Opticians want a pair of rimless eyeglasses for adults who wear glasses all day and dislike the weight and look of a frame around their eyes. It is sold with plain lenses for trying on. The optician then makes prescription lenses to the same pattern, fits them with ordinary hand tools, and adjusts the glasses to the wearer's nose and ears. The lenses must therefore be exchangeable without replacing the rest.

The glasses are worn against the skin for up to sixteen hours a day, in sweat, skin oil and rain. They are wiped with a cloth, folded several times a day, and carried in a case. Nothing that rests on the skin may contain nickel. The look should be dark and discreet, with no fastenings showing from the front.

It is a middle-priced product. Cost matters, but low weight and comfort come first. Processes and suppliers are open.

| Need | Target or limit |
|---|---|
| Yearly volume | 20,000 |
| Wearer's pupils | 60 to 70 mm apart |
| Lens height, for reading and distance | at least 24 mm |
| Width across the open sides, near the front | 110 to 140 mm |
| Tops of the ears | 100 to 120 mm behind the lens fronts, adjustable |
| Spacing of the supports on the nose | 12 to 22 mm, adjustable |
| Pressure behind each ear, 140 mm wide head | at most 1 N |
| Mass with trying-on lenses | at most 15 g |
| Case, inside | 160 x 60 x 40 mm |
| Strength (ISO 12870) | 5 N at one lens centre, other lens held |
| Endurance (ISO 12870) | 500 flexing cycles |

# The design

**1. What loads the glasses**

With no rim, the lenses are part of the structure. Two cases matter.

- *Worn.* The sides are spread by the head and press back behind the ears. I aim at 0.5 N a side, half the limit. That force acts about 110 mm behind the outer lens fixing, so the fixing carries 0.5 x 110 = 55 N mm all day.
- *Strength test.* 5 N at one lens centre, with the other lens held, bends the piece over the nose.

**2. Lens size and position**

Each lens is 47 mm wide and 27 mm high, with 18 mm between them. This puts the centres 65 mm apart, in the middle of the pupil range. The trying-on lenses are 2 mm clear acrylic, which is light and drills cleanly. The optician copies their outline and holes onto polycarbonate or Trivex.

**3. Holding a lens without a rim**

- *Glue* loses because the optician could not change the lens.
- *Screws and nuts* show from the front. An M1.4 screw in a plastic sleeve with a 0.25 mm wall needs a 1.9 mm hole; at a 2.5 mm pitch, that leaves 0.6 mm of lens between two holes.
- *Barbed pins in soft bushings* need only 1.4 mm holes and leave 1.1 mm. I choose these.

A stock twin bushing in soft TPU goes through two holes from behind. Two 0.9 mm pins on the back of the metal part are pressed into it from the front. Their 1.1 mm barbs sink 0.1 mm into the bore wall and squeeze the tube against the lens. The third barb starts 2.1 mm in, so it locks behind the 2 mm lens. Two pins stop the lens from turning. To change a lens, the bushing head is cut off and the pins are pushed out.

**4. Metal**

Apart from the hinge screws and shims, the metal parts are grade 2 titanium: free of nickel, weldable and light. They weigh about 4.6 g. In stainless steel they would weigh 4.6 x 8.0/4.5 = 8.2 g and take the glasses past 15 g.

**5. The bridge**

The bridge is a 38 mm bar, 2.8 mm high and 1.5 mm thick, bowed forward over the nose. It overlaps each lens by 10 mm, to spare the pins (see the weak spots). A bend of 2.7 degrees over each lens keeps it within 0.06 mm of the lens's curve, so that its end bears on the lens. In the strength test its worst section is at the nose-side pin of the held lens, 44.25 mm from the load: 5 x 44.25 = 221 N mm.

- A 1.2 mm bar has a section modulus of 0.67 mm³ and sees 330 MPa, above the 275 MPa minimum yield.
- A solid 1.5 mm bar has 1.05 mm³ and sees 210 MPa. With the pin's seat counted as an empty hole, it sees about 280 MPa.

So I go no thinner than 1.5 mm, and the weld around the pin has to do its share.

**6. Sides that act as springs**

A spring hinge would add parts and bulk. Instead, the temple itself is the spring: a 0.8 mm strip bowed inward at 225 mm radius. The end piece, which joins it to the lens, is 1 mm thick. A 1 mm temple would be 1.95 times as stiff, and would load the lens fixing harder on the same head.

The 55 N mm levers the end piece about its inner end, 3.95 mm from the outer pin, so that pin is pulled with at most 14 N. At the bridge the force acts about 115 mm behind the fixing, and the nose-side pin is 7.45 mm from the end of the bar, so it is pulled with at most 0.5 x 115/7.45 = 8 N.

**7. Folding**

The hinge is a stock weld-on titanium one with a 3 mm barrel and an M1.4 screw with a locking patch. The screw draws the two arms of the fork onto the lug, so friction holds the temple at any angle. The temple opens until its front end butts on the end piece. It folds by 88 degrees on the left, where the tip meets the far lens, and by about 82 degrees on the right, where it lies on the other temple.

**8. Nose and ears**

Noses differ, so a fixed saddle loses to two pads on bendable 1 mm wires. A wire yields at 275 x 0.098/15 = 1.8 N on the pad, far above the weight it carries and easy for pliers. Each pad is silicone over a polycarbonate core. The core's 1.4 mm neck snaps through a 1.2 mm throat into an eye in the wire.

Stock acetate tips slide over the rear of the temples. They are bent down by 42 degrees, 109 mm behind the lens fronts, and can be bent again elsewhere.

**9. Making 20,000 a year**

| Piece | Process | What it asks of the shape |
|---|---|---|
| Bridge, end piece | blanked from strip, bent, drilled from the back | one thickness; blind seats that leave the front plain |
| Temple | blanked straight, bowed between rolls | a plain core with a round end |
| Pin | headed, grooves rolled | ramped barbs with square backs |
| Pad arm | bent on a wire former | one bend radius throughout |
| Lens | moulded blank, edged, drilled in a jig | stock all round; chamfered holes |
| Pad core | injection moulded | a neck that draws; a slide for its holes |
| Nose pad | silicone moulded over the core | parting line round the rim |

The end piece is symmetrical about its mid-height, so one piece serves both sides.

Bought: hinges, screws, twin bushings, tips, and clear peelable labels for the lenses.

**10. Assembly**

1. Weld four pins and both pad arms into the bridge.
2. Weld two pins to each end piece. Weld the closed hinge to end piece and temple with the seam shut.
3. Polish, then lacquer in dark brown with barbs, threads and hinge faces masked.
4. Fit the hinge screws and set the friction.
5. Slide on the tips, warm them and bend them.
6. Snap in the pads.
7. Push the bushings into the lenses and apply the labels.
8. Press the lenses onto the bridge, then the sides onto the lenses. True the frame.

All welding is done before any plastic comes near.

**11. Check against the brief**

| Target | Verdict |
|---|---|
| Pupils 60 to 70 mm | met: lens centres 65 mm apart |
| Lens height | met: 27 mm, over 24 |
| Width across the sides | met: 123 mm at the seam, 126 mm at the widest, of 110 to 140 |
| Ears | met: bend at 109 mm; the tips start at about 80 mm, so they can be bent at 100 to 120 mm |
| Nose | met: pad crowns 14 mm apart; bending each wire 1 mm in or 4 mm out gives 12 to 22 mm |
| Pressure behind the ears | to be tested; estimated 0.5 N |
| Mass | met: 13 g of 15 (lenses 5.4, tips 2.4, temples 2.5, rest about 2.6) |
| Case | met: about 145 x 45 x 33 mm folded, in 160 x 60 x 40 |
| 5 N strength | not yet met: by estimate the inner pin is pulled with 24 to 35 N, and pulls out at 26 to 45 N, and the bridge may yield; see below |
| 500 cycles | to be tested |
| Sweat, skin oil, rain, wiping, daily folding | not shown: lacquer, hinge friction and the bushings' creep under 14 N all day need testing |
| No nickel on the skin | met: titanium, silicone and acetate; the stainless hinge screws and the shims sit sunk in the barrels, off the skin |
| Dark front, no fastenings | met: the bridge and the end pieces cover the bushings; past a 30 mm bridge, 0.15 mm of clear bushing would show at each end |
| Exchangeable lenses | shown for lenses 2 mm thick at the holes, with new bushings, cutters and pliers; the third barb can't lock behind thicker ones, so longer pins must be worked out |
| 20,000 a year, middle price | processes suit the volume; not costed, so quotes must settle the price |

**Weak spots**

- *Pins in the strength test.* At the held lens, the load acts 51.7 mm from the end of the bar: 259 N mm. The pins, 7.45 and 4.95 mm from that end, share it. The inner one is pulled with 5 x 51.7 x 7.45/(7.45² + 4.95²) = 24 N if the bar stays stiff, and with up to 5 x 51.7/7.45 = 35 N if it flexes and the outer pin hardly helps. I estimate that a pin pulls out at 26 to 45 N, so the joint may fail. With a 30 mm bar, 4 mm shorter over each lens, the inner pin would be pulled with about 64 N and the joint would be likely to fail. The longer bar costs 4 mm more visible metal on each lens and about 0.15 g. A still longer overlap would lower the pull but show more metal. The bought bushing needs a pull test. Before release, samples must pass the 5 N test, which decides whether the overlap is enough; if not, the bar must be longer.
- *Bridge.* It has no proven margin at the pin seat. The 280 MPa of the empty seat is over the yield, so the weld's share must be calculated before release, or the bar made thicker.
- *Lens between the holes.* Only 1.1 mm is left, because the stock twin bushing sets the holes 2.5 mm apart. I estimate 16 MPa at the holes' edges, against about 17 MPa that acrylic bears for good. That is too close for an estimate, and the chamfers leave only 0.9 mm at the faces: the stress there has to be worked out, or a bushing of wider pitch found.
- *Temples.* They take a set at about 1.1 N behind the ear, so a careless hand will bend them. The optician can bend them back. If the 500 cycles leave them bent, they need a stronger alloy.
- *Pad eye.* Grade 2 wire opens a little at the first snap. I estimate that about 0.1 mm of catch remains. A pull on the pad must confirm it; if it doesn't, the eye must be pinched closed after the snap.

design.py (build123d, millimetres) builds the pieces and their assembly, and ends with product, the parts list, where each made piece names the folder of its shop programs. Its other words: bodies: what moves as one, the first standing still; joins: how the copies of a body hold; joints: a tree, each at 0 in the pose drawn; stops: copies that meet at the end of a range; order: each copy with the way it comes from, and how far; show: about six seconds of the product at work; yearly: how many are made in a year; spec: the ratings, loads, sizes and flows of such a product.

FILE: design.py
"""The wearer's left is +x."""
from math import acos, asin, cos, degrees, isclose, radians, sin, sqrt, tan

from build123d import *


LEFT, RIGHT = 1, -1

# Demonstration lenses: the optician copies outline and holes onto polycarbonate or Trivex, and only those are worn
# Four arcs from corner to corner, x toward the temple
LENS_W, LENS_H, LENS_GAP = 47, 27, 18
LENS_T, LENS_R = 2, 130
LENS_BEVEL = 0.2  # safety bevel on both faces
LENS_CORNERS = [(23.2, 10.4), (21.5, -11.8), (-19, -10.4), (-23.4, 11.9)]
LENS_CROWNS = [(LENS_W / 2, 3), (3, -LENS_H / 2), (-LENS_W / 2, 7), (-3, LENS_H / 2)]
LENS_CORNER_R = [6, 7, 8, 4]
TILT, WRAP = 8, 6.5
EDGE_DEPTH = LENS_W ** 2 / 8 / LENS_R + LENS_T / 2  # the middle of the edge lies so far behind the front of the lens
LENS_X = (LENS_GAP + LENS_W * cos(radians(WRAP))) / 2 + EDGE_DEPTH * sin(radians(WRAP))
LENS_Z = 13.2
# As sold, the front stands 2 degrees off square to the sides; the optician sets the wearer's angle at the end pieces

# Compression mounts: stock twin bushing for 1.4 lens holes, in soft TPU, which gives to the barbs and spares the lens
HOLE_D, HOLE_MOUTH, HOLE_PITCH = 1.4, 1.6, 2.5
BUSH_HEAD_W, BUSH_HEAD_T = 2.2, 1.3
PIN_D, PIN_L, LEAD_D, PIN_POINT = 0.9, 3, 0.8, 0.15  # the lead starts in the bushing by hand
BARB_D, BARB_L, BARB_LAND, BARBS_AT = 1.1, 0.45, 0.15, (0.5, 1.3, 2.1)  # the last barb locks behind the lens
SEAT_PLAY, SEAT_BEVEL, PIN_SEAT, ARM_SEAT = 0.05, 0.15, 0.4, 0.8  # blind seats place pins and arms; the weld lies in the bevel
BRIDGE_SEAT, END_SEAT = (12.8, 7.6), (52.1, 3.8)  # middle of a pair of holes: from the nose, above the lens centre

# Bridge
BRIDGE_L, BRIDGE_H = 38, 2.8  # reaches well past the pins, which are levered about its ends
BRIDGE_T = 1.5
BOW_X, BOW_ANGLE, CROWN_R, HEEL_R = 8, 14, 15, 4
CORNER_R = 0.5

# End pieces
STRIP_H, STRIP_T = 3.5, 1
END_IN, END_OUT, END_BACK = 2.7, 8.3, 11.5  # from the seat to the inner end and to the corner; from there to the seam
END_ANGLE, END_R = 70, 3

# Hinges: stock weld-on spectacle hinge, its halves matched and fitted together by their maker
BARREL_D, HINGE_OFF = 3, 2  # the axis stands HINGE_OFF from the inner face of the end piece
FOOT_T, THROAT_R = 1.2, 1.7
LUG_L, LUG_H, LUG_HEEL, TONGUE_L = 4.5, 2.8, 0.9, 2  # rearward from the axis
TONGUE_D, TONGUE_H = 2.8, 1
FORK_L, SLOT_BACK = 5, 2.5  # forward from the axis; the arms stand free of the strip as far as the slot goes
FORK_TOP, FORK_BOTTOM = 1.8, -2  # the lower arm holds one diameter of thread
SCREW_D, SCREW_PITCH, SCREW_L, SCREW_CLEAR = 1.4, 0.3, 3, 1.5  # spectacle screw M1.4
HEAD_D, HEAD_H, HEAD_SLOT, POCKET_D = 2, 0.8, 0.35, 2.1
FOLD, SECOND_FOLD = 88, 81.9  # the first tip meets the far lens; the second temple lies on the first

# Temples and tips, measured rearward from the hinge
TEMPLE_T = 0.8  # thinner than the end piece, so that the temple gives and spares the mounts
TEMPLE_X = HINGE_OFF + STRIP_T - TEMPLE_T / 2  # flush outside with the end piece
TEMPLE_FLAT, TEMPLE_R = 8, 225  # straight under the lug, then bowed inward
TIP_FROM, TEMPLE_REAR_H = 63, 3
EAR_AT, EAR_ANGLE, EAR_R, EAR_L = 91.5, 42, 24, 46.5
CORE_H, SHOULDER_L = 1.8, 3  # a round-ended core, size on size in a stock tip, whose flared mouth stops on the shoulder
CORE_SHORT, BORE_SHORT = 5, 3  # core and bore end so far before the tip does
TIP_W, TIP_H, TIP_END_H, TIP_EDGE_R = 3, 4.4, 5.2, 1.1

# Nose pads, silicone over a hard core that forms the stud, and their arms
PAD_CENTRE, PAD_SPLAY, PAD_SLOPE, PAD_LEAN = (9.3, 8.1, 9.3), 49, 6, 8
PAD_L, PAD_W, PAD_T, PAD_DOME_R, PAD_EDGE_R = 11.5, 8, 2.3, 20, 0.4
PLATE_L, PLATE_W, PLATE_T, PAD_SKIN = 8.4, 5.6, 1, 0.5  # the plate lies buried, under a skin of silicone on both faces
KEY_D, KEY_PITCH = 1.2, 6.1  # the two skins join through a hole at each end of the plate
PLATFORM_L, PLATFORM_W = 4.7, 3.7  # flush with the pad's back: the eye bears on it, and the mould shuts on it
STUD_L, STUD_W, STUD_T, NECK_D = 4.3, 3.3, 1.1, 1.4
WIRE_D, PAD_PLAY = 1, 0.1  # the play lets the pad rock onto the nose
NECK_L = WIRE_D + PAD_PLAY
WIRE_R = (NECK_D + PAD_PLAY + WIRE_D) / 2  # of all bends
EYE_THROAT = NECK_D - 0.2  # springs open as the neck is snapped through
EYE_CLOSE = degrees(acos((EYE_THROAT + WIRE_D) / 2 / WIRE_R))
EYE_STRAIGHT, TAIL_ANGLE, TAIL_L = 1, 60, 0.9
ARM_KNEE, ARM_ELBOW = (-2.7, 7.2, 1.2), 2.2  # from the middle of the eye
ARM_SHIN = (-2, 4.6)  # so far the wire stays in the plane of the eye, clear of the stud's way in
ARM_ROOT, ARM_STUB = 3, 2  # up the bridge's slope from its heel; straight off its back

# Labels: length and height; their middles from the nose and above the lens centre
LABEL_T, LABEL_R = 0.1, 1
MATERIAL_LABEL, MATERIAL_LABEL_AT = (22, 6), (29.5, -8.5)
LOGO_LABEL, LOGO_LABEL_AT = (23, 9), (36, -7.3)


def lens_at(side):
    return Pos(side * LENS_X, 0, LENS_Z) * Rot(X=TILT) * Rot(Z=side * WRAP)


SPHERE = (lens_at(LEFT) * Pos(0, LENS_R, 0)).position  # centre of the left lens's curve


def yaw(x):
    return degrees(asin((x - SPHERE.X) / LENS_R))


def seat_at(side, x, rise):
    """A place on the front of a lens, with y pointing into it."""
    pitch = TILT - degrees(asin(rise / LENS_R))
    return Pos(side * SPHERE.X, SPHERE.Y, SPHERE.Z) * Rot(X=pitch) * Rot(Z=side * yaw(x)) * Pos(0, -LENS_R, 0)


def mounts_at(side):
    """The inner and the outer mount, with z pointing into the lens."""
    return [seat_at(side, *seat) * Rot(X=-90) for seat in (BRIDGE_SEAT, END_SEAT)]


def pins_at(side):
    return [mount * Pos(way * HOLE_PITCH / 2, 0, 0) for mount in mounts_at(side) for way in (-1, 1)]


def hinge_at(side):
    """On the screw's axis, level with the seam; y runs back along the temple."""
    corner = seat_at(side, *END_SEAT) * Pos(side * END_OUT, -STRIP_T / 2, 0)
    return corner * Rot(Z=side * (END_ANGLE - 90)) * Pos(-side * (HINGE_OFF + STRIP_T / 2), END_BACK, 0)


def pad_at(side):
    x, y, z = PAD_CENTRE
    return Pos(side * x, y, z) * Rot(Z=side * PAD_SPLAY) * Rot(X=90 - PAD_SLOPE) * Rot(Z=side * PAD_LEAN)


def bow_at(y):
    """The middle of the left temple's strip, y behind the hinge."""
    turn = degrees(asin((y - TEMPLE_FLAT) / TEMPLE_R))
    return Pos(TEMPLE_X - TEMPLE_R, TEMPLE_FLAT, 0) * Rot(Z=turn) * Pos(TEMPLE_R, 0, 0)


def ear_line(short=0):
    """The middle line of the tip, seen from the side: x rearward, y up."""
    end = Vector(EAR_AT, 0) + Vector(EAR_L - short, 0).rotate(Axis.Z, -EAR_ANGLE)
    with BuildLine(mode=Mode.PRIVATE) as line:
        FilletPolyline((TIP_FROM, 0), (EAR_AT, 0), end, radius=EAR_R)
    return line.wire()


SEAT_YAW = yaw(BRIDGE_SEAT[0])
BRIDGE_AT = seat_at(LEFT, *BRIDGE_SEAT) * Rot(Z=-SEAT_YAW) * Pos(-BRIDGE_SEAT[0], 0, 0)
# Over the lens the bar is flat at the pins, then bent so that its end lies on the lens too
BEND_X = (BRIDGE_SEAT[0] + BRIDGE_L / 2) / 2
HEEL, BEND = (Vector(x, (x - BRIDGE_SEAT[0]) * tan(radians(SEAT_YAW)) - BRIDGE_T / 2) for x in (BOW_X, BEND_X))
BRIDGE_END = Vector(BRIDGE_L / 2, BEND.Y + (BRIDGE_L / 2 - BEND_X) * tan(radians(yaw(BRIDGE_L / 2))))
CROWN = Vector(0, HEEL.Y - BOW_X * tan(radians(BOW_ANGLE)))


def arm_root_at(side):
    """On the back of the bridge, with z pointing out of it."""
    return BRIDGE_AT * Pos(side * HEEL.X, HEEL.Y) * Rot(Z=side * BOW_ANGLE) * Pos(-side * ARM_ROOT, BRIDGE_T / 2, 0) * Rot(X=-90)


def lens_outline():
    with BuildSketch(mode=Mode.PRIVATE) as outline:
        with BuildLine():
            for k, crown in enumerate(LENS_CROWNS):
                ThreePointArc(LENS_CORNERS[k], crown, LENS_CORNERS[(k + 1) % 4])
        make_face()
        for corner, radius in zip(LENS_CORNERS, LENS_CORNER_R):
            fillet(outline.vertices().sort_by_distance(corner)[0], radius)
    return outline.sketch


def meniscus(outline, taper=0):
    with BuildPart(mode=Mode.PRIVATE) as plate:
        with BuildSketch(Plane.XZ):
            add(outline)
        extrude(amount=-4 * LENS_T, taper=taper)
        with Locations((0, LENS_R, 0)):
            Sphere(LENS_R, mode=Mode.INTERSECT)
            Sphere(LENS_R - LENS_T, mode=Mode.SUBTRACT)
    return plate.part


def lens_holes(side):
    """Their mouths on both faces of the lens, with z pointing out of it."""
    return [lens_at(side).inverse() * pin * mouth for mouth in (Pos(0, 0, LENS_T), Rot(X=180)) for pin in pins_at(side)]


def make_left_lens():
    with BuildPart() as lens:
        add(meniscus(lens_outline()))
        chamfer(lens.faces().filter_by(GeomType.SPHERE).edges(), LENS_BEVEL)
        with Locations(*lens_holes(LEFT)):
            CounterSinkHole(HOLE_D / 2, HOLE_MOUTH / 2, counter_sink_angle=90)
    return lens.part


def make_right_lens():
    return mirror(make_left_lens(), Plane.YZ)


def bridge_seats():
    """Place, diameter and depth of each."""
    pins = [(pin, PIN_D, PIN_SEAT) for side in (LEFT, RIGHT) for pin in pins_at(side)[:2]]
    arms = [(arm_root_at(side), WIRE_D, ARM_SEAT) for side in (LEFT, RIGHT)]
    return [(BRIDGE_AT.inverse() * place, diameter + SEAT_PLAY, depth) for place, diameter, depth in pins + arms]


def end_seats():
    return [(seat_at(LEFT, *END_SEAT).inverse() * pin, PIN_D + SEAT_PLAY, PIN_SEAT) for pin in pins_at(LEFT)[2:]]


def bridge_line():
    """The middle of the bar, seen from above."""
    with BuildLine(mode=Mode.PRIVATE) as line:
        Polyline((-BRIDGE_END.X, BRIDGE_END.Y), (-BEND.X, BEND.Y), (-HEEL.X, HEEL.Y), CROWN, HEEL, BEND, BRIDGE_END)
        bends = line.vertices().sort_by(Axis.X)[1:-1]
        fillet(bends[:2] + bends[3:], HEEL_R)
        fillet(line.vertices().sort_by(Axis.Y)[0], CROWN_R)
    return line.wire()


def make_bridge():
    with BuildPart() as bridge:
        with BuildSketch():
            trace(bridge_line(), line_width=BRIDGE_T)
        extrude(amount=BRIDGE_H / 2, both=True)
        across = bridge.edges().filter_by(lambda edge: isclose(edge.length, BRIDGE_T)).sort_by(Axis.X)
        fillet(across[:2] + across[-2:], CORNER_R)
        for place, diameter, depth in bridge_seats():
            with Locations(place):
                CounterSinkHole(diameter / 2, diameter / 2 + SEAT_BEVEL, depth, counter_sink_angle=90)
    return bridge.part


def end_line():
    """The middle of the strip, seen from above: along the lens, then back to the seam."""
    corner = Vector(END_OUT, -STRIP_T / 2)
    with BuildLine(mode=Mode.PRIVATE) as line:
        FilletPolyline((-END_IN, corner.Y), corner, corner + Vector(END_BACK, 0).rotate(Axis.Z, END_ANGLE), radius=END_R)
    return line.wire()


def make_end_piece():
    with BuildPart() as piece:
        with BuildSketch():
            trace(end_line(), line_width=STRIP_T)
        extrude(amount=STRIP_H / 2, both=True)
        fillet(piece.edges().filter_by(Axis.Y).group_by(Axis.X)[0], CORNER_R)
        for place, diameter, depth in end_seats():
            with Locations(place):
                CounterSinkHole(diameter / 2, diameter / 2 + SEAT_BEVEL, depth, counter_sink_angle=90)
    return piece.part


def pin_profile():
    """Radius and height, from the foot in its seat to the point."""
    r, barb, lead = PIN_D / 2, BARB_D / 2, LEAD_D / 2
    barbs = [p for z, ahead in zip(BARBS_AT, (r, r, lead)) for p in ((r, z), (barb, z), (barb, z + BARB_LAND), (ahead, z + BARB_L))]
    return [(0, -PIN_SEAT), (r, -PIN_SEAT), *barbs, (lead, PIN_L - PIN_POINT), (lead - PIN_POINT, PIN_L), (0, PIN_L)]


def make_pin():
    with BuildPart() as pin:
        with BuildSketch(Plane.XZ):
            Polygon(*pin_profile(), align=None)
        revolve(axis=Axis.Z)
    return pin.part


def make_bushing():
    """Its tubes are sold overlong, and drawn as trimmed to the lens; the barbs sink into the plain bore."""
    with BuildPart() as bushing:
        with BuildSketch(Plane.XY.offset(LENS_T)):
            SlotCenterToCenter(HOLE_PITCH, BUSH_HEAD_W)
        extrude(amount=BUSH_HEAD_T)
        fillet(bushing.edges().group_by(Axis.Z)[-1], BUSH_HEAD_T / 2)
        with GridLocations(HOLE_PITCH, 0, 2, 1):
            Cylinder(HOLE_D / 2, LENS_T, align=(Align.CENTER, Align.CENTER, Align.MIN))
            Cylinder(PIN_D / 2, PIN_L, align=(Align.CENTER, Align.CENTER, Align.MIN), mode=Mode.SUBTRACT)
    return bushing.part


def knuckle_outline(diameter, strip, start, end):
    """A round knuckle that runs out into a foot, which lies on the strip from start to end."""
    r, back, way = diameter / 2, HINGE_OFF - FOOT_T, end / abs(end)
    heel, toe = Vector(strip, start), Vector(back, end)
    tangent = heel.normalized().rotate(Axis.Z, -way * degrees(acos(r / heel.length))) * r
    throat = Vector(back, way * sqrt(r * r - back * back))
    with BuildSketch(mode=Mode.PRIVATE) as outline:
        with BuildLine():
            Polyline(throat, toe, (strip, toe.Y), heel, tangent)
            ThreePointArc(tangent, (-r, 0), throat)
        make_face()
        fillet(outline.vertices().sort_by_distance(throat)[0], THROAT_R)
        fillet(outline.vertices().sort_by_distance(toe)[0], CORNER_R)
    return outline.sketch


def make_left_fork():
    """The screw springs the two arms together, and is drawn tight: they pinch the tongue."""
    with BuildPart() as fork:
        with BuildSketch(Plane.XY.offset(FORK_BOTTOM)):
            add(knuckle_outline(BARREL_D, HINGE_OFF, -SLOT_BACK, -FORK_L))
        extrude(amount=FORK_TOP - FORK_BOTTOM)
        with Locations((0, -SLOT_BACK, 0)):
            Box(FORK_L, FORK_L, TONGUE_H, align=(Align.CENTER, Align.MIN, Align.CENTER), mode=Mode.SUBTRACT)
        Hole(SCREW_D / 2)  # tapped M1.4 in the lower arm
        with Locations((0, 0, FORK_TOP)):
            CounterBoreHole(SCREW_CLEAR / 2, POCKET_D / 2, HEAD_H, FORK_TOP)
    return fork.part


def make_right_fork():
    return mirror(make_left_fork(), Plane.YZ)


def make_hinge_lug():
    with BuildPart() as lug:
        with BuildSketch():
            add(knuckle_outline(TONGUE_D, TEMPLE_X - TEMPLE_T / 2, LUG_HEEL, LUG_L))
        extrude(amount=LUG_H / 2, both=True)
        with Locations(*[(0, TONGUE_L, way * (TONGUE_H + LUG_H) / 2) for way in (1, -1)]):
            Box(2 * LUG_L, LUG_L, LUG_H, align=(Align.CENTER, Align.MAX, Align.CENTER), mode=Mode.SUBTRACT)
        Hole(SCREW_CLEAR / 2)
    return lug.part


def make_screw():
    with BuildPart() as screw:
        Cylinder(HEAD_D / 2, HEAD_H, align=(Align.CENTER, Align.CENTER, Align.MIN))
        fillet(screw.edges().group_by(Axis.Z)[-1], HEAD_H * 0.35)
        with Locations((0, 0, HEAD_H)):
            Box(2 * HEAD_D, HEAD_SLOT, HEAD_H, mode=Mode.SUBTRACT)
        Cylinder(SCREW_D / 2, SCREW_L, align=(Align.CENTER, Align.CENTER, Align.MAX))
        chamfer(screw.edges().group_by(Axis.Z)[0], SCREW_PITCH * 0.6)
    return screw.part


def temple_outline(core):
    """Seen from the side: the tapering blade, and the core along its line."""
    blade = [(0, STRIP_H), (TIP_FROM, TEMPLE_REAR_H), (TIP_FROM + SHOULDER_L, CORE_H)]
    with BuildSketch(mode=Mode.PRIVATE) as outline:
        Polygon(*[(x, -h / 2) for x, h in blade], *[(x, h / 2) for x, h in blade[::-1]], align=None)
        trace(core, line_width=CORE_H)
        with Locations(core @ 1):
            Circle(CORE_H / 2)
    return outline.sketch


def temple_line(length=EAR_AT + EAR_L):
    """The middle of the strip, seen from above."""
    with BuildLine(mode=Mode.PRIVATE) as line:
        flat = Line((TEMPLE_X, 0), bow_at(TEMPLE_FLAT).position)
        TangentArc(flat @ 1, bow_at(length).position, tangent=flat % 1)
    return line.wire()


def temple(core):
    """The outline, laid on the bow and thickened."""
    bowed = Shell.extrude(Pos(0, 0, -EAR_L) * temple_line(), (0, 0, 2 * EAR_L))
    with BuildPart(mode=Mode.PRIVATE) as outline:
        with BuildSketch(Plane.YZ):
            add(temple_outline(core))
        extrude(amount=EAR_L, both=True)
    with BuildPart(mode=Mode.PRIVATE) as strip:
        thicken((bowed & outline.part).faces(), amount=TEMPLE_T / 2, both=True)
    return strip.part


def make_left_temple():
    return temple(ear_line(CORE_SHORT))


def make_right_temple():
    return mirror(make_left_temple(), Plane.YZ)


def make_left_tip(stations=20):
    """Sold straight and alike for both sides; drawn as bent warm on the core, which locks it."""
    line = ear_line()
    with BuildPart() as tip:
        for t in (k / stations for k in range(stations + 1)):
            at, slope = line @ t, degrees(asin((line % t).Y))
            with BuildSketch(Plane(bow_at(at.X) * Pos(0, 0, at.Y) * Rot(X=90 + slope))):
                RectangleRounded(TIP_W, TIP_H + t * (TIP_END_H - TIP_H), TIP_EDGE_R)
        loft()
        ends = tip.faces().sort_by(Axis.Y)
        fillet(ends[0].edges() + ends[-1].edges(), CORNER_R)
        add(temple(ear_line(BORE_SHORT)), mode=Mode.SUBTRACT)
    return tip.part


def make_right_tip():
    return mirror(make_left_tip(), Plane.YZ)


def arm_line():
    """The middle of the left arm's wire, from its seat in the bridge to the tail, about the middle of the eye."""
    root = [(pad_at(LEFT).inverse() * arm_root_at(LEFT) * Pos(0, 0, z)).position for z in (-ARM_SEAT, ARM_STUB)]
    with BuildLine(mode=Mode.PRIVATE) as line:
        FilletPolyline(*root, ARM_KNEE, ARM_SHIN, (-WIRE_R, ARM_ELBOW, 0), (-WIRE_R, -EYE_STRAIGHT / 2, 0), radius=WIRE_R)
        eye = CenterArc((0, -EYE_STRAIGHT / 2), WIRE_R, 180, 180)
        flank = PolarLine(eye @ 1, EYE_STRAIGHT, 90)
        catch = JernArc(flank @ 1, flank % 1, WIRE_R, EYE_CLOSE)
        flare = JernArc(catch @ 1, catch % 1, WIRE_R, -TAIL_ANGLE)
        PolarLine(flare @ 1, TAIL_L, direction=flare % 1)
    return line.wire()


def make_left_pad_arm():
    line = arm_line()
    with BuildPart() as arm:
        with BuildSketch(Plane(line @ 0, z_dir=line % 0)):
            Circle(WIRE_D / 2)
        sweep(path=line)
    return arm.part


def make_right_pad_arm():
    return mirror(make_left_pad_arm(), Plane.YZ)


def make_pad_core():
    with BuildPart() as core:
        with BuildSketch(Plane.XY.offset(-NECK_L / 2 - PAD_SKIN)):
            SlotOverall(PLATE_L, PLATE_W, rotation=90)
            with GridLocations(0, KEY_PITCH, 1, 2):
                Circle(KEY_D / 2, mode=Mode.SUBTRACT)
        extrude(amount=-PLATE_T)
        with Locations((0, 0, PAD_DOME_R - PAD_T - NECK_L / 2)):
            Sphere(PAD_DOME_R - PAD_SKIN, rotation=(90, 0, 0), mode=Mode.INTERSECT)
        with BuildSketch(Plane.XY.offset(-NECK_L / 2)):
            SlotOverall(PLATFORM_L, PLATFORM_W, rotation=90)
        extrude(amount=-PAD_SKIN)
        with BuildSketch():
            SlotCenterToCenter(EYE_STRAIGHT, NECK_D, rotation=90)
        extrude(amount=NECK_L / 2, both=True)
        with BuildSketch(Plane.XY.offset(NECK_L / 2)):
            SlotOverall(STUD_L, STUD_W, rotation=90)
        extrude(amount=STUD_T)
        fillet(core.edges().group_by(Axis.Z)[-1], 2 * PAD_EDGE_R)
    return core.part


def cushion():
    with BuildPart(mode=Mode.PRIVATE) as pad:
        with BuildSketch(Plane.XY.offset(-NECK_L / 2)):
            Ellipse(PAD_W / 2, PAD_L / 2)
        extrude(amount=-2 * PAD_T)
        with Locations((0, 0, PAD_DOME_R - PAD_T - NECK_L / 2)):
            Sphere(PAD_DOME_R, rotation=(90, 0, 0), mode=Mode.INTERSECT)
        fillet(pad.edges().filter_by(GeomType.LINE, reverse=True), PAD_EDGE_R)
    return pad.part


def make_nose_pad():
    with BuildPart() as pad:
        add(cushion())
        add(make_pad_core(), mode=Mode.SUBTRACT)
    return pad.part


def label(length, height):
    """Clear film, sold flat on its liner."""
    # It follows the lens both ways as it is rubbed on; here it is curved along its length only
    with BuildPart() as film:
        with BuildSketch(Plane.XZ):
            RectangleRounded(length, height, LABEL_R)
        extrude(amount=LENS_T, both=True)
        with Locations((0, LENS_R, 0)):
            Cylinder(LENS_R + LABEL_T, 2 * height, mode=Mode.INTERSECT)
            Cylinder(LENS_R, 2 * height, mode=Mode.SUBTRACT)
    return film.part


def make_material_label():
    return label(*MATERIAL_LABEL)


def make_logo_label():
    return label(*LOGO_LABEL)

if __name__ == "__main__":
    pin, bushing, end_piece, pad = make_pin(), make_bushing(), make_end_piece(), make_nose_pad()
    lug, screw, core = make_hinge_lug(), make_screw(), make_pad_core()
    assembly = Compound(children=[
        BRIDGE_AT * make_bridge(),  # Bridge-1
        lens_at(LEFT) * make_left_lens(),  # Left lens-1
        lens_at(RIGHT) * make_right_lens(),  # Right lens-1
        *[place * pin for side in (LEFT, RIGHT) for place in pins_at(side)],  # Pin
        *[place * bushing for side in (LEFT, RIGHT) for place in mounts_at(side)],  # Bushing
        seat_at(LEFT, *END_SEAT) * end_piece,  # End piece-1
        seat_at(RIGHT, *END_SEAT) * Rot(Y=180) * end_piece,  # End piece-2
        hinge_at(LEFT) * make_left_fork(),  # Left fork-1
        hinge_at(RIGHT) * make_right_fork(),  # Right fork-1
        hinge_at(LEFT) * lug,  # Hinge lug-1
        hinge_at(RIGHT) * Rot(Y=180) * lug,  # Hinge lug-2
        *[hinge_at(side) * Pos(0, 0, FORK_TOP - HEAD_H) * screw for side in (LEFT, RIGHT)],  # Screw
        hinge_at(LEFT) * make_left_temple(),  # Left temple-1
        hinge_at(RIGHT) * make_right_temple(),  # Right temple-1
        hinge_at(LEFT) * make_left_tip(),  # Left tip-1
        hinge_at(RIGHT) * make_right_tip(),  # Right tip-1
        pad_at(LEFT) * make_left_pad_arm(),  # Left pad arm-1
        pad_at(RIGHT) * make_right_pad_arm(),  # Right pad arm-1
        *[pad_at(side) * pad for side in (LEFT, RIGHT)],  # Nose pad
        *[pad_at(side) * core for side in (LEFT, RIGHT)],  # Pad core
        seat_at(RIGHT, *MATERIAL_LABEL_AT) * make_material_label(),  # Material label-1
        seat_at(LEFT, *LOGO_LABEL_AT) * make_logo_label(),  # Logo label-1
    ])


def way(place, x, y, z):
    """A direction of that place, in the product's frame."""
    return list((place * Pos(x, y, z)).position - place.position)


def made(name, material, finish, **more):
    return {name: {"folder": name.lower().replace(" ", "_"), "material": material, "finish": finish, **more}}


def bought(name, article, material, finish, grams, **more):
    return {name: {"bought": article, "material": material, "finish": finish, "grams": grams, **more}}


def thread(male, top, bottom):
    return [{"male": male, "d": SCREW_D, "pitch": SCREW_PITCH, "from": [0, 0, top], "to": [0, 0, bottom]}]


TITANIUM, BROWN = "titanium grade 2", "#361613 paint"
HINGE = "weld-on spectacle hinge, titanium, barrel 3, M1.4, with captive metal shims"  # the shims stay undrawn
pieces, joins, joints, stops, bodies = {}, [], [], [], {"front": []}
pieces |= made("Bridge", TITANIUM, BROWN) | made("End piece", TITANIUM, BROWN) | made("Pin", TITANIUM, "titanium")
pieces |= made("Nose pad", "silicone", "clear") | made("Pad core", "PC", "clear")
for hand in ("Left", "Right"):
    pieces |= made(f"{hand} lens", "acrylic", "clear") | made(f"{hand} pad arm", TITANIUM, BROWN) | made(f"{hand} temple", TITANIUM, BROWN, set=True)
    pieces |= bought(f"{hand} fork", HINGE, TITANIUM, BROWN, 0.1, threads=thread(False, -TONGUE_H / 2, FORK_BOTTOM))
    pieces |= bought(f"{hand} tip", f"spectacle temple tip, acetate, for a flat core {CORE_H} x {TEMPLE_T} ({hand.lower()})", "acetate", "#40200e plastic", 1.2)
for name, (length, height) in (("Material label", MATERIAL_LABEL), ("Logo label", LOGO_LABEL)):
    pieces |= bought(name, f"peelable self-adhesive label {length} x {height}, clear PET", "PET", "clear", 0.02)
pieces |= bought("Hinge lug", HINGE, TITANIUM, BROWN, 0.08)
pieces |= bought("Bushing", "twin bushing for rimless spectacles, TPU 95 Shore A, 1.4 x 2.5 pitch, bore 0.9", "TPU", "clear", 0.02)
pieces |= bought("Screw", "spectacle screw M1.4 x 3, head 2, slotted, stainless, with nylon locking patch", "stainless steel 304", "stainless steel", 0.047,
                 threads=thread(True, 0, -SCREW_L))

order = [{"put": ["Bridge-1"]}]
fitting = []
for n, side, hand, sticker, far_lens in ((1, LEFT, "Left", "Logo label-1", "Right lens-1"), (2, RIGHT, "Right", "Material label-1", "Left lens-1")):
    lens, fork, blade, tip, arm = (f"{hand} {name}-1" for name in ("lens", "fork", "temple", "tip", "pad arm"))
    end, lug, screw, pad, core = (f"{name}-{n}" for name in ("End piece", "Hinge lug", "Screw", "Nose pad", "Pad core"))
    pins = [f"Pin-{4 * n - k}" for k in (3, 2, 1, 0)]
    bushings = [f"Bushing-{2 * n - k}" for k in (1, 0)]
    hinge, (inner, outer) = hinge_at(side), mounts_at(side)
    joins += [[pin, bar, "weld"] for pin, bar in zip(pins, ("Bridge-1", "Bridge-1", end, end))]  # laser welds under argon
    joins += [[arm, "Bridge-1", "weld"], [fork, end, "weld"], [lug, blade, "weld"]]  # the hinge as one, on a setting screw, with the seam shut
    joins += [[pin, bushings[k // 2], "press"] for k, pin in enumerate(pins)]  # the barbs bite into the tubes
    joins += [[bushing, lens, "press"] for bushing in bushings]  # it slips in, and is tight only once the barbs spread it
    joins += [[tip, blade, "press"]]  # slid onto the straight core; both are then bent together
    joins += [[pad, core, "overmould"], [core, arm, "snap"]]  # snapped in with pliers that back up the eye
    joins += [[sticker, lens, "glue"]]
    bodies[f"{hand} side"] = [blade, lug, tip]
    # Past the open stop the side flexes, with about 0.5 N on a head of 140; the hinge's range ends at that stop
    joints.append({"name": f"{hand} hinge", "type": "hinge", "on": "front", "moves": f"{hand} side", "at": list(hinge.position),
                   "axis": way(hinge, 0, 0, side), "range": [0, FOLD], "holds_by": [fork, lug], "lifted": True})
    stops += [{"joint": f"{hand} hinge", "at": 0, "between": [blade, end]}, {"joint": f"{hand} hinge", "at": FOLD, "between": [tip, far_lens]}]
    order += [{"put": pins[:2], "from": way(inner, 0, 0, 1), "travel": 5},
              {"put": [arm], "from": way(arm_root_at(side), 0, 0, 1), "travel": 10}]
    fitting += [
        {"group": f"{hand} pad", "steps": [{"put": [core]}, {"put": [pad], "from": way(pad_at(side), 0, 0, -1), "travel": 5}]},
        {"put": [f"@{hand} pad"], "path": [way(pad_at(side), side * x, y, z) for x, y, z in ((-0.1, 3, 0), (1, 2.5, 0), (0, 0, -4))]},
        {"group": f"{hand} lens", "steps": [
            {"put": [lens]},
            {"put": bushings[:1], "from": way(inner, 0, 0, 1), "travel": 5},
            {"put": bushings[1:], "from": way(outer, 0, 0, 1), "travel": 5},
            {"put": [sticker], "from": [0, -1, 0], "travel": 5}]},
        {"put": [f"@{hand} lens"], "path": [way(inner, 0, 0, PIN_L + 0.2), [side * 20, 0, 0]]},
        {"group": f"{hand} side", "steps": [
            {"put": [end]},
            {"put": pins[2:], "from": way(outer, 0, 0, 1), "travel": 5},
            {"put": [fork, lug], "from": way(hinge, -side, 0, 0), "travel": 5},
            {"put": [blade], "from": way(hinge, side, 1, 0), "travel": 10},
            {"put": [screw], "from": way(hinge, 0, 0, 1), "travel": 6},
            {"put": [tip], "along": blade}]},
        {"put": [f"@{hand} side"], "path": [way(outer, 0, 0, -PIN_L - 0.2), [side * 20, 0, 0]]}]

product = {
    "name": "Rimless titanium eyeglasses", "yearly": 20000,
    "pieces": pieces, "bodies": bodies, "joins": joins, "joints": joints, "stops": stops, "order": order + fitting,
    "spec": {"size": [126, 153, 31], "grams": 13,
             # The bridge test of ISO 12870, which also clamps the other lens
             "loads": [{"on": "Left lens-1", "newtons": 5, "way": way(lens_at(LEFT), 0, -1, 0), "at": list(lens_at(LEFT).position)}]},
    "show": [{"move": {"Left hinge": FOLD}, "seconds": 1.5}, {"move": {"Right hinge": SECOND_FOLD}, "seconds": 1.5},
             {"move": {"Right hinge": 0}, "seconds": 1.5}, {"move": {"Left hinge": 0}, "seconds": 1.5}],
}
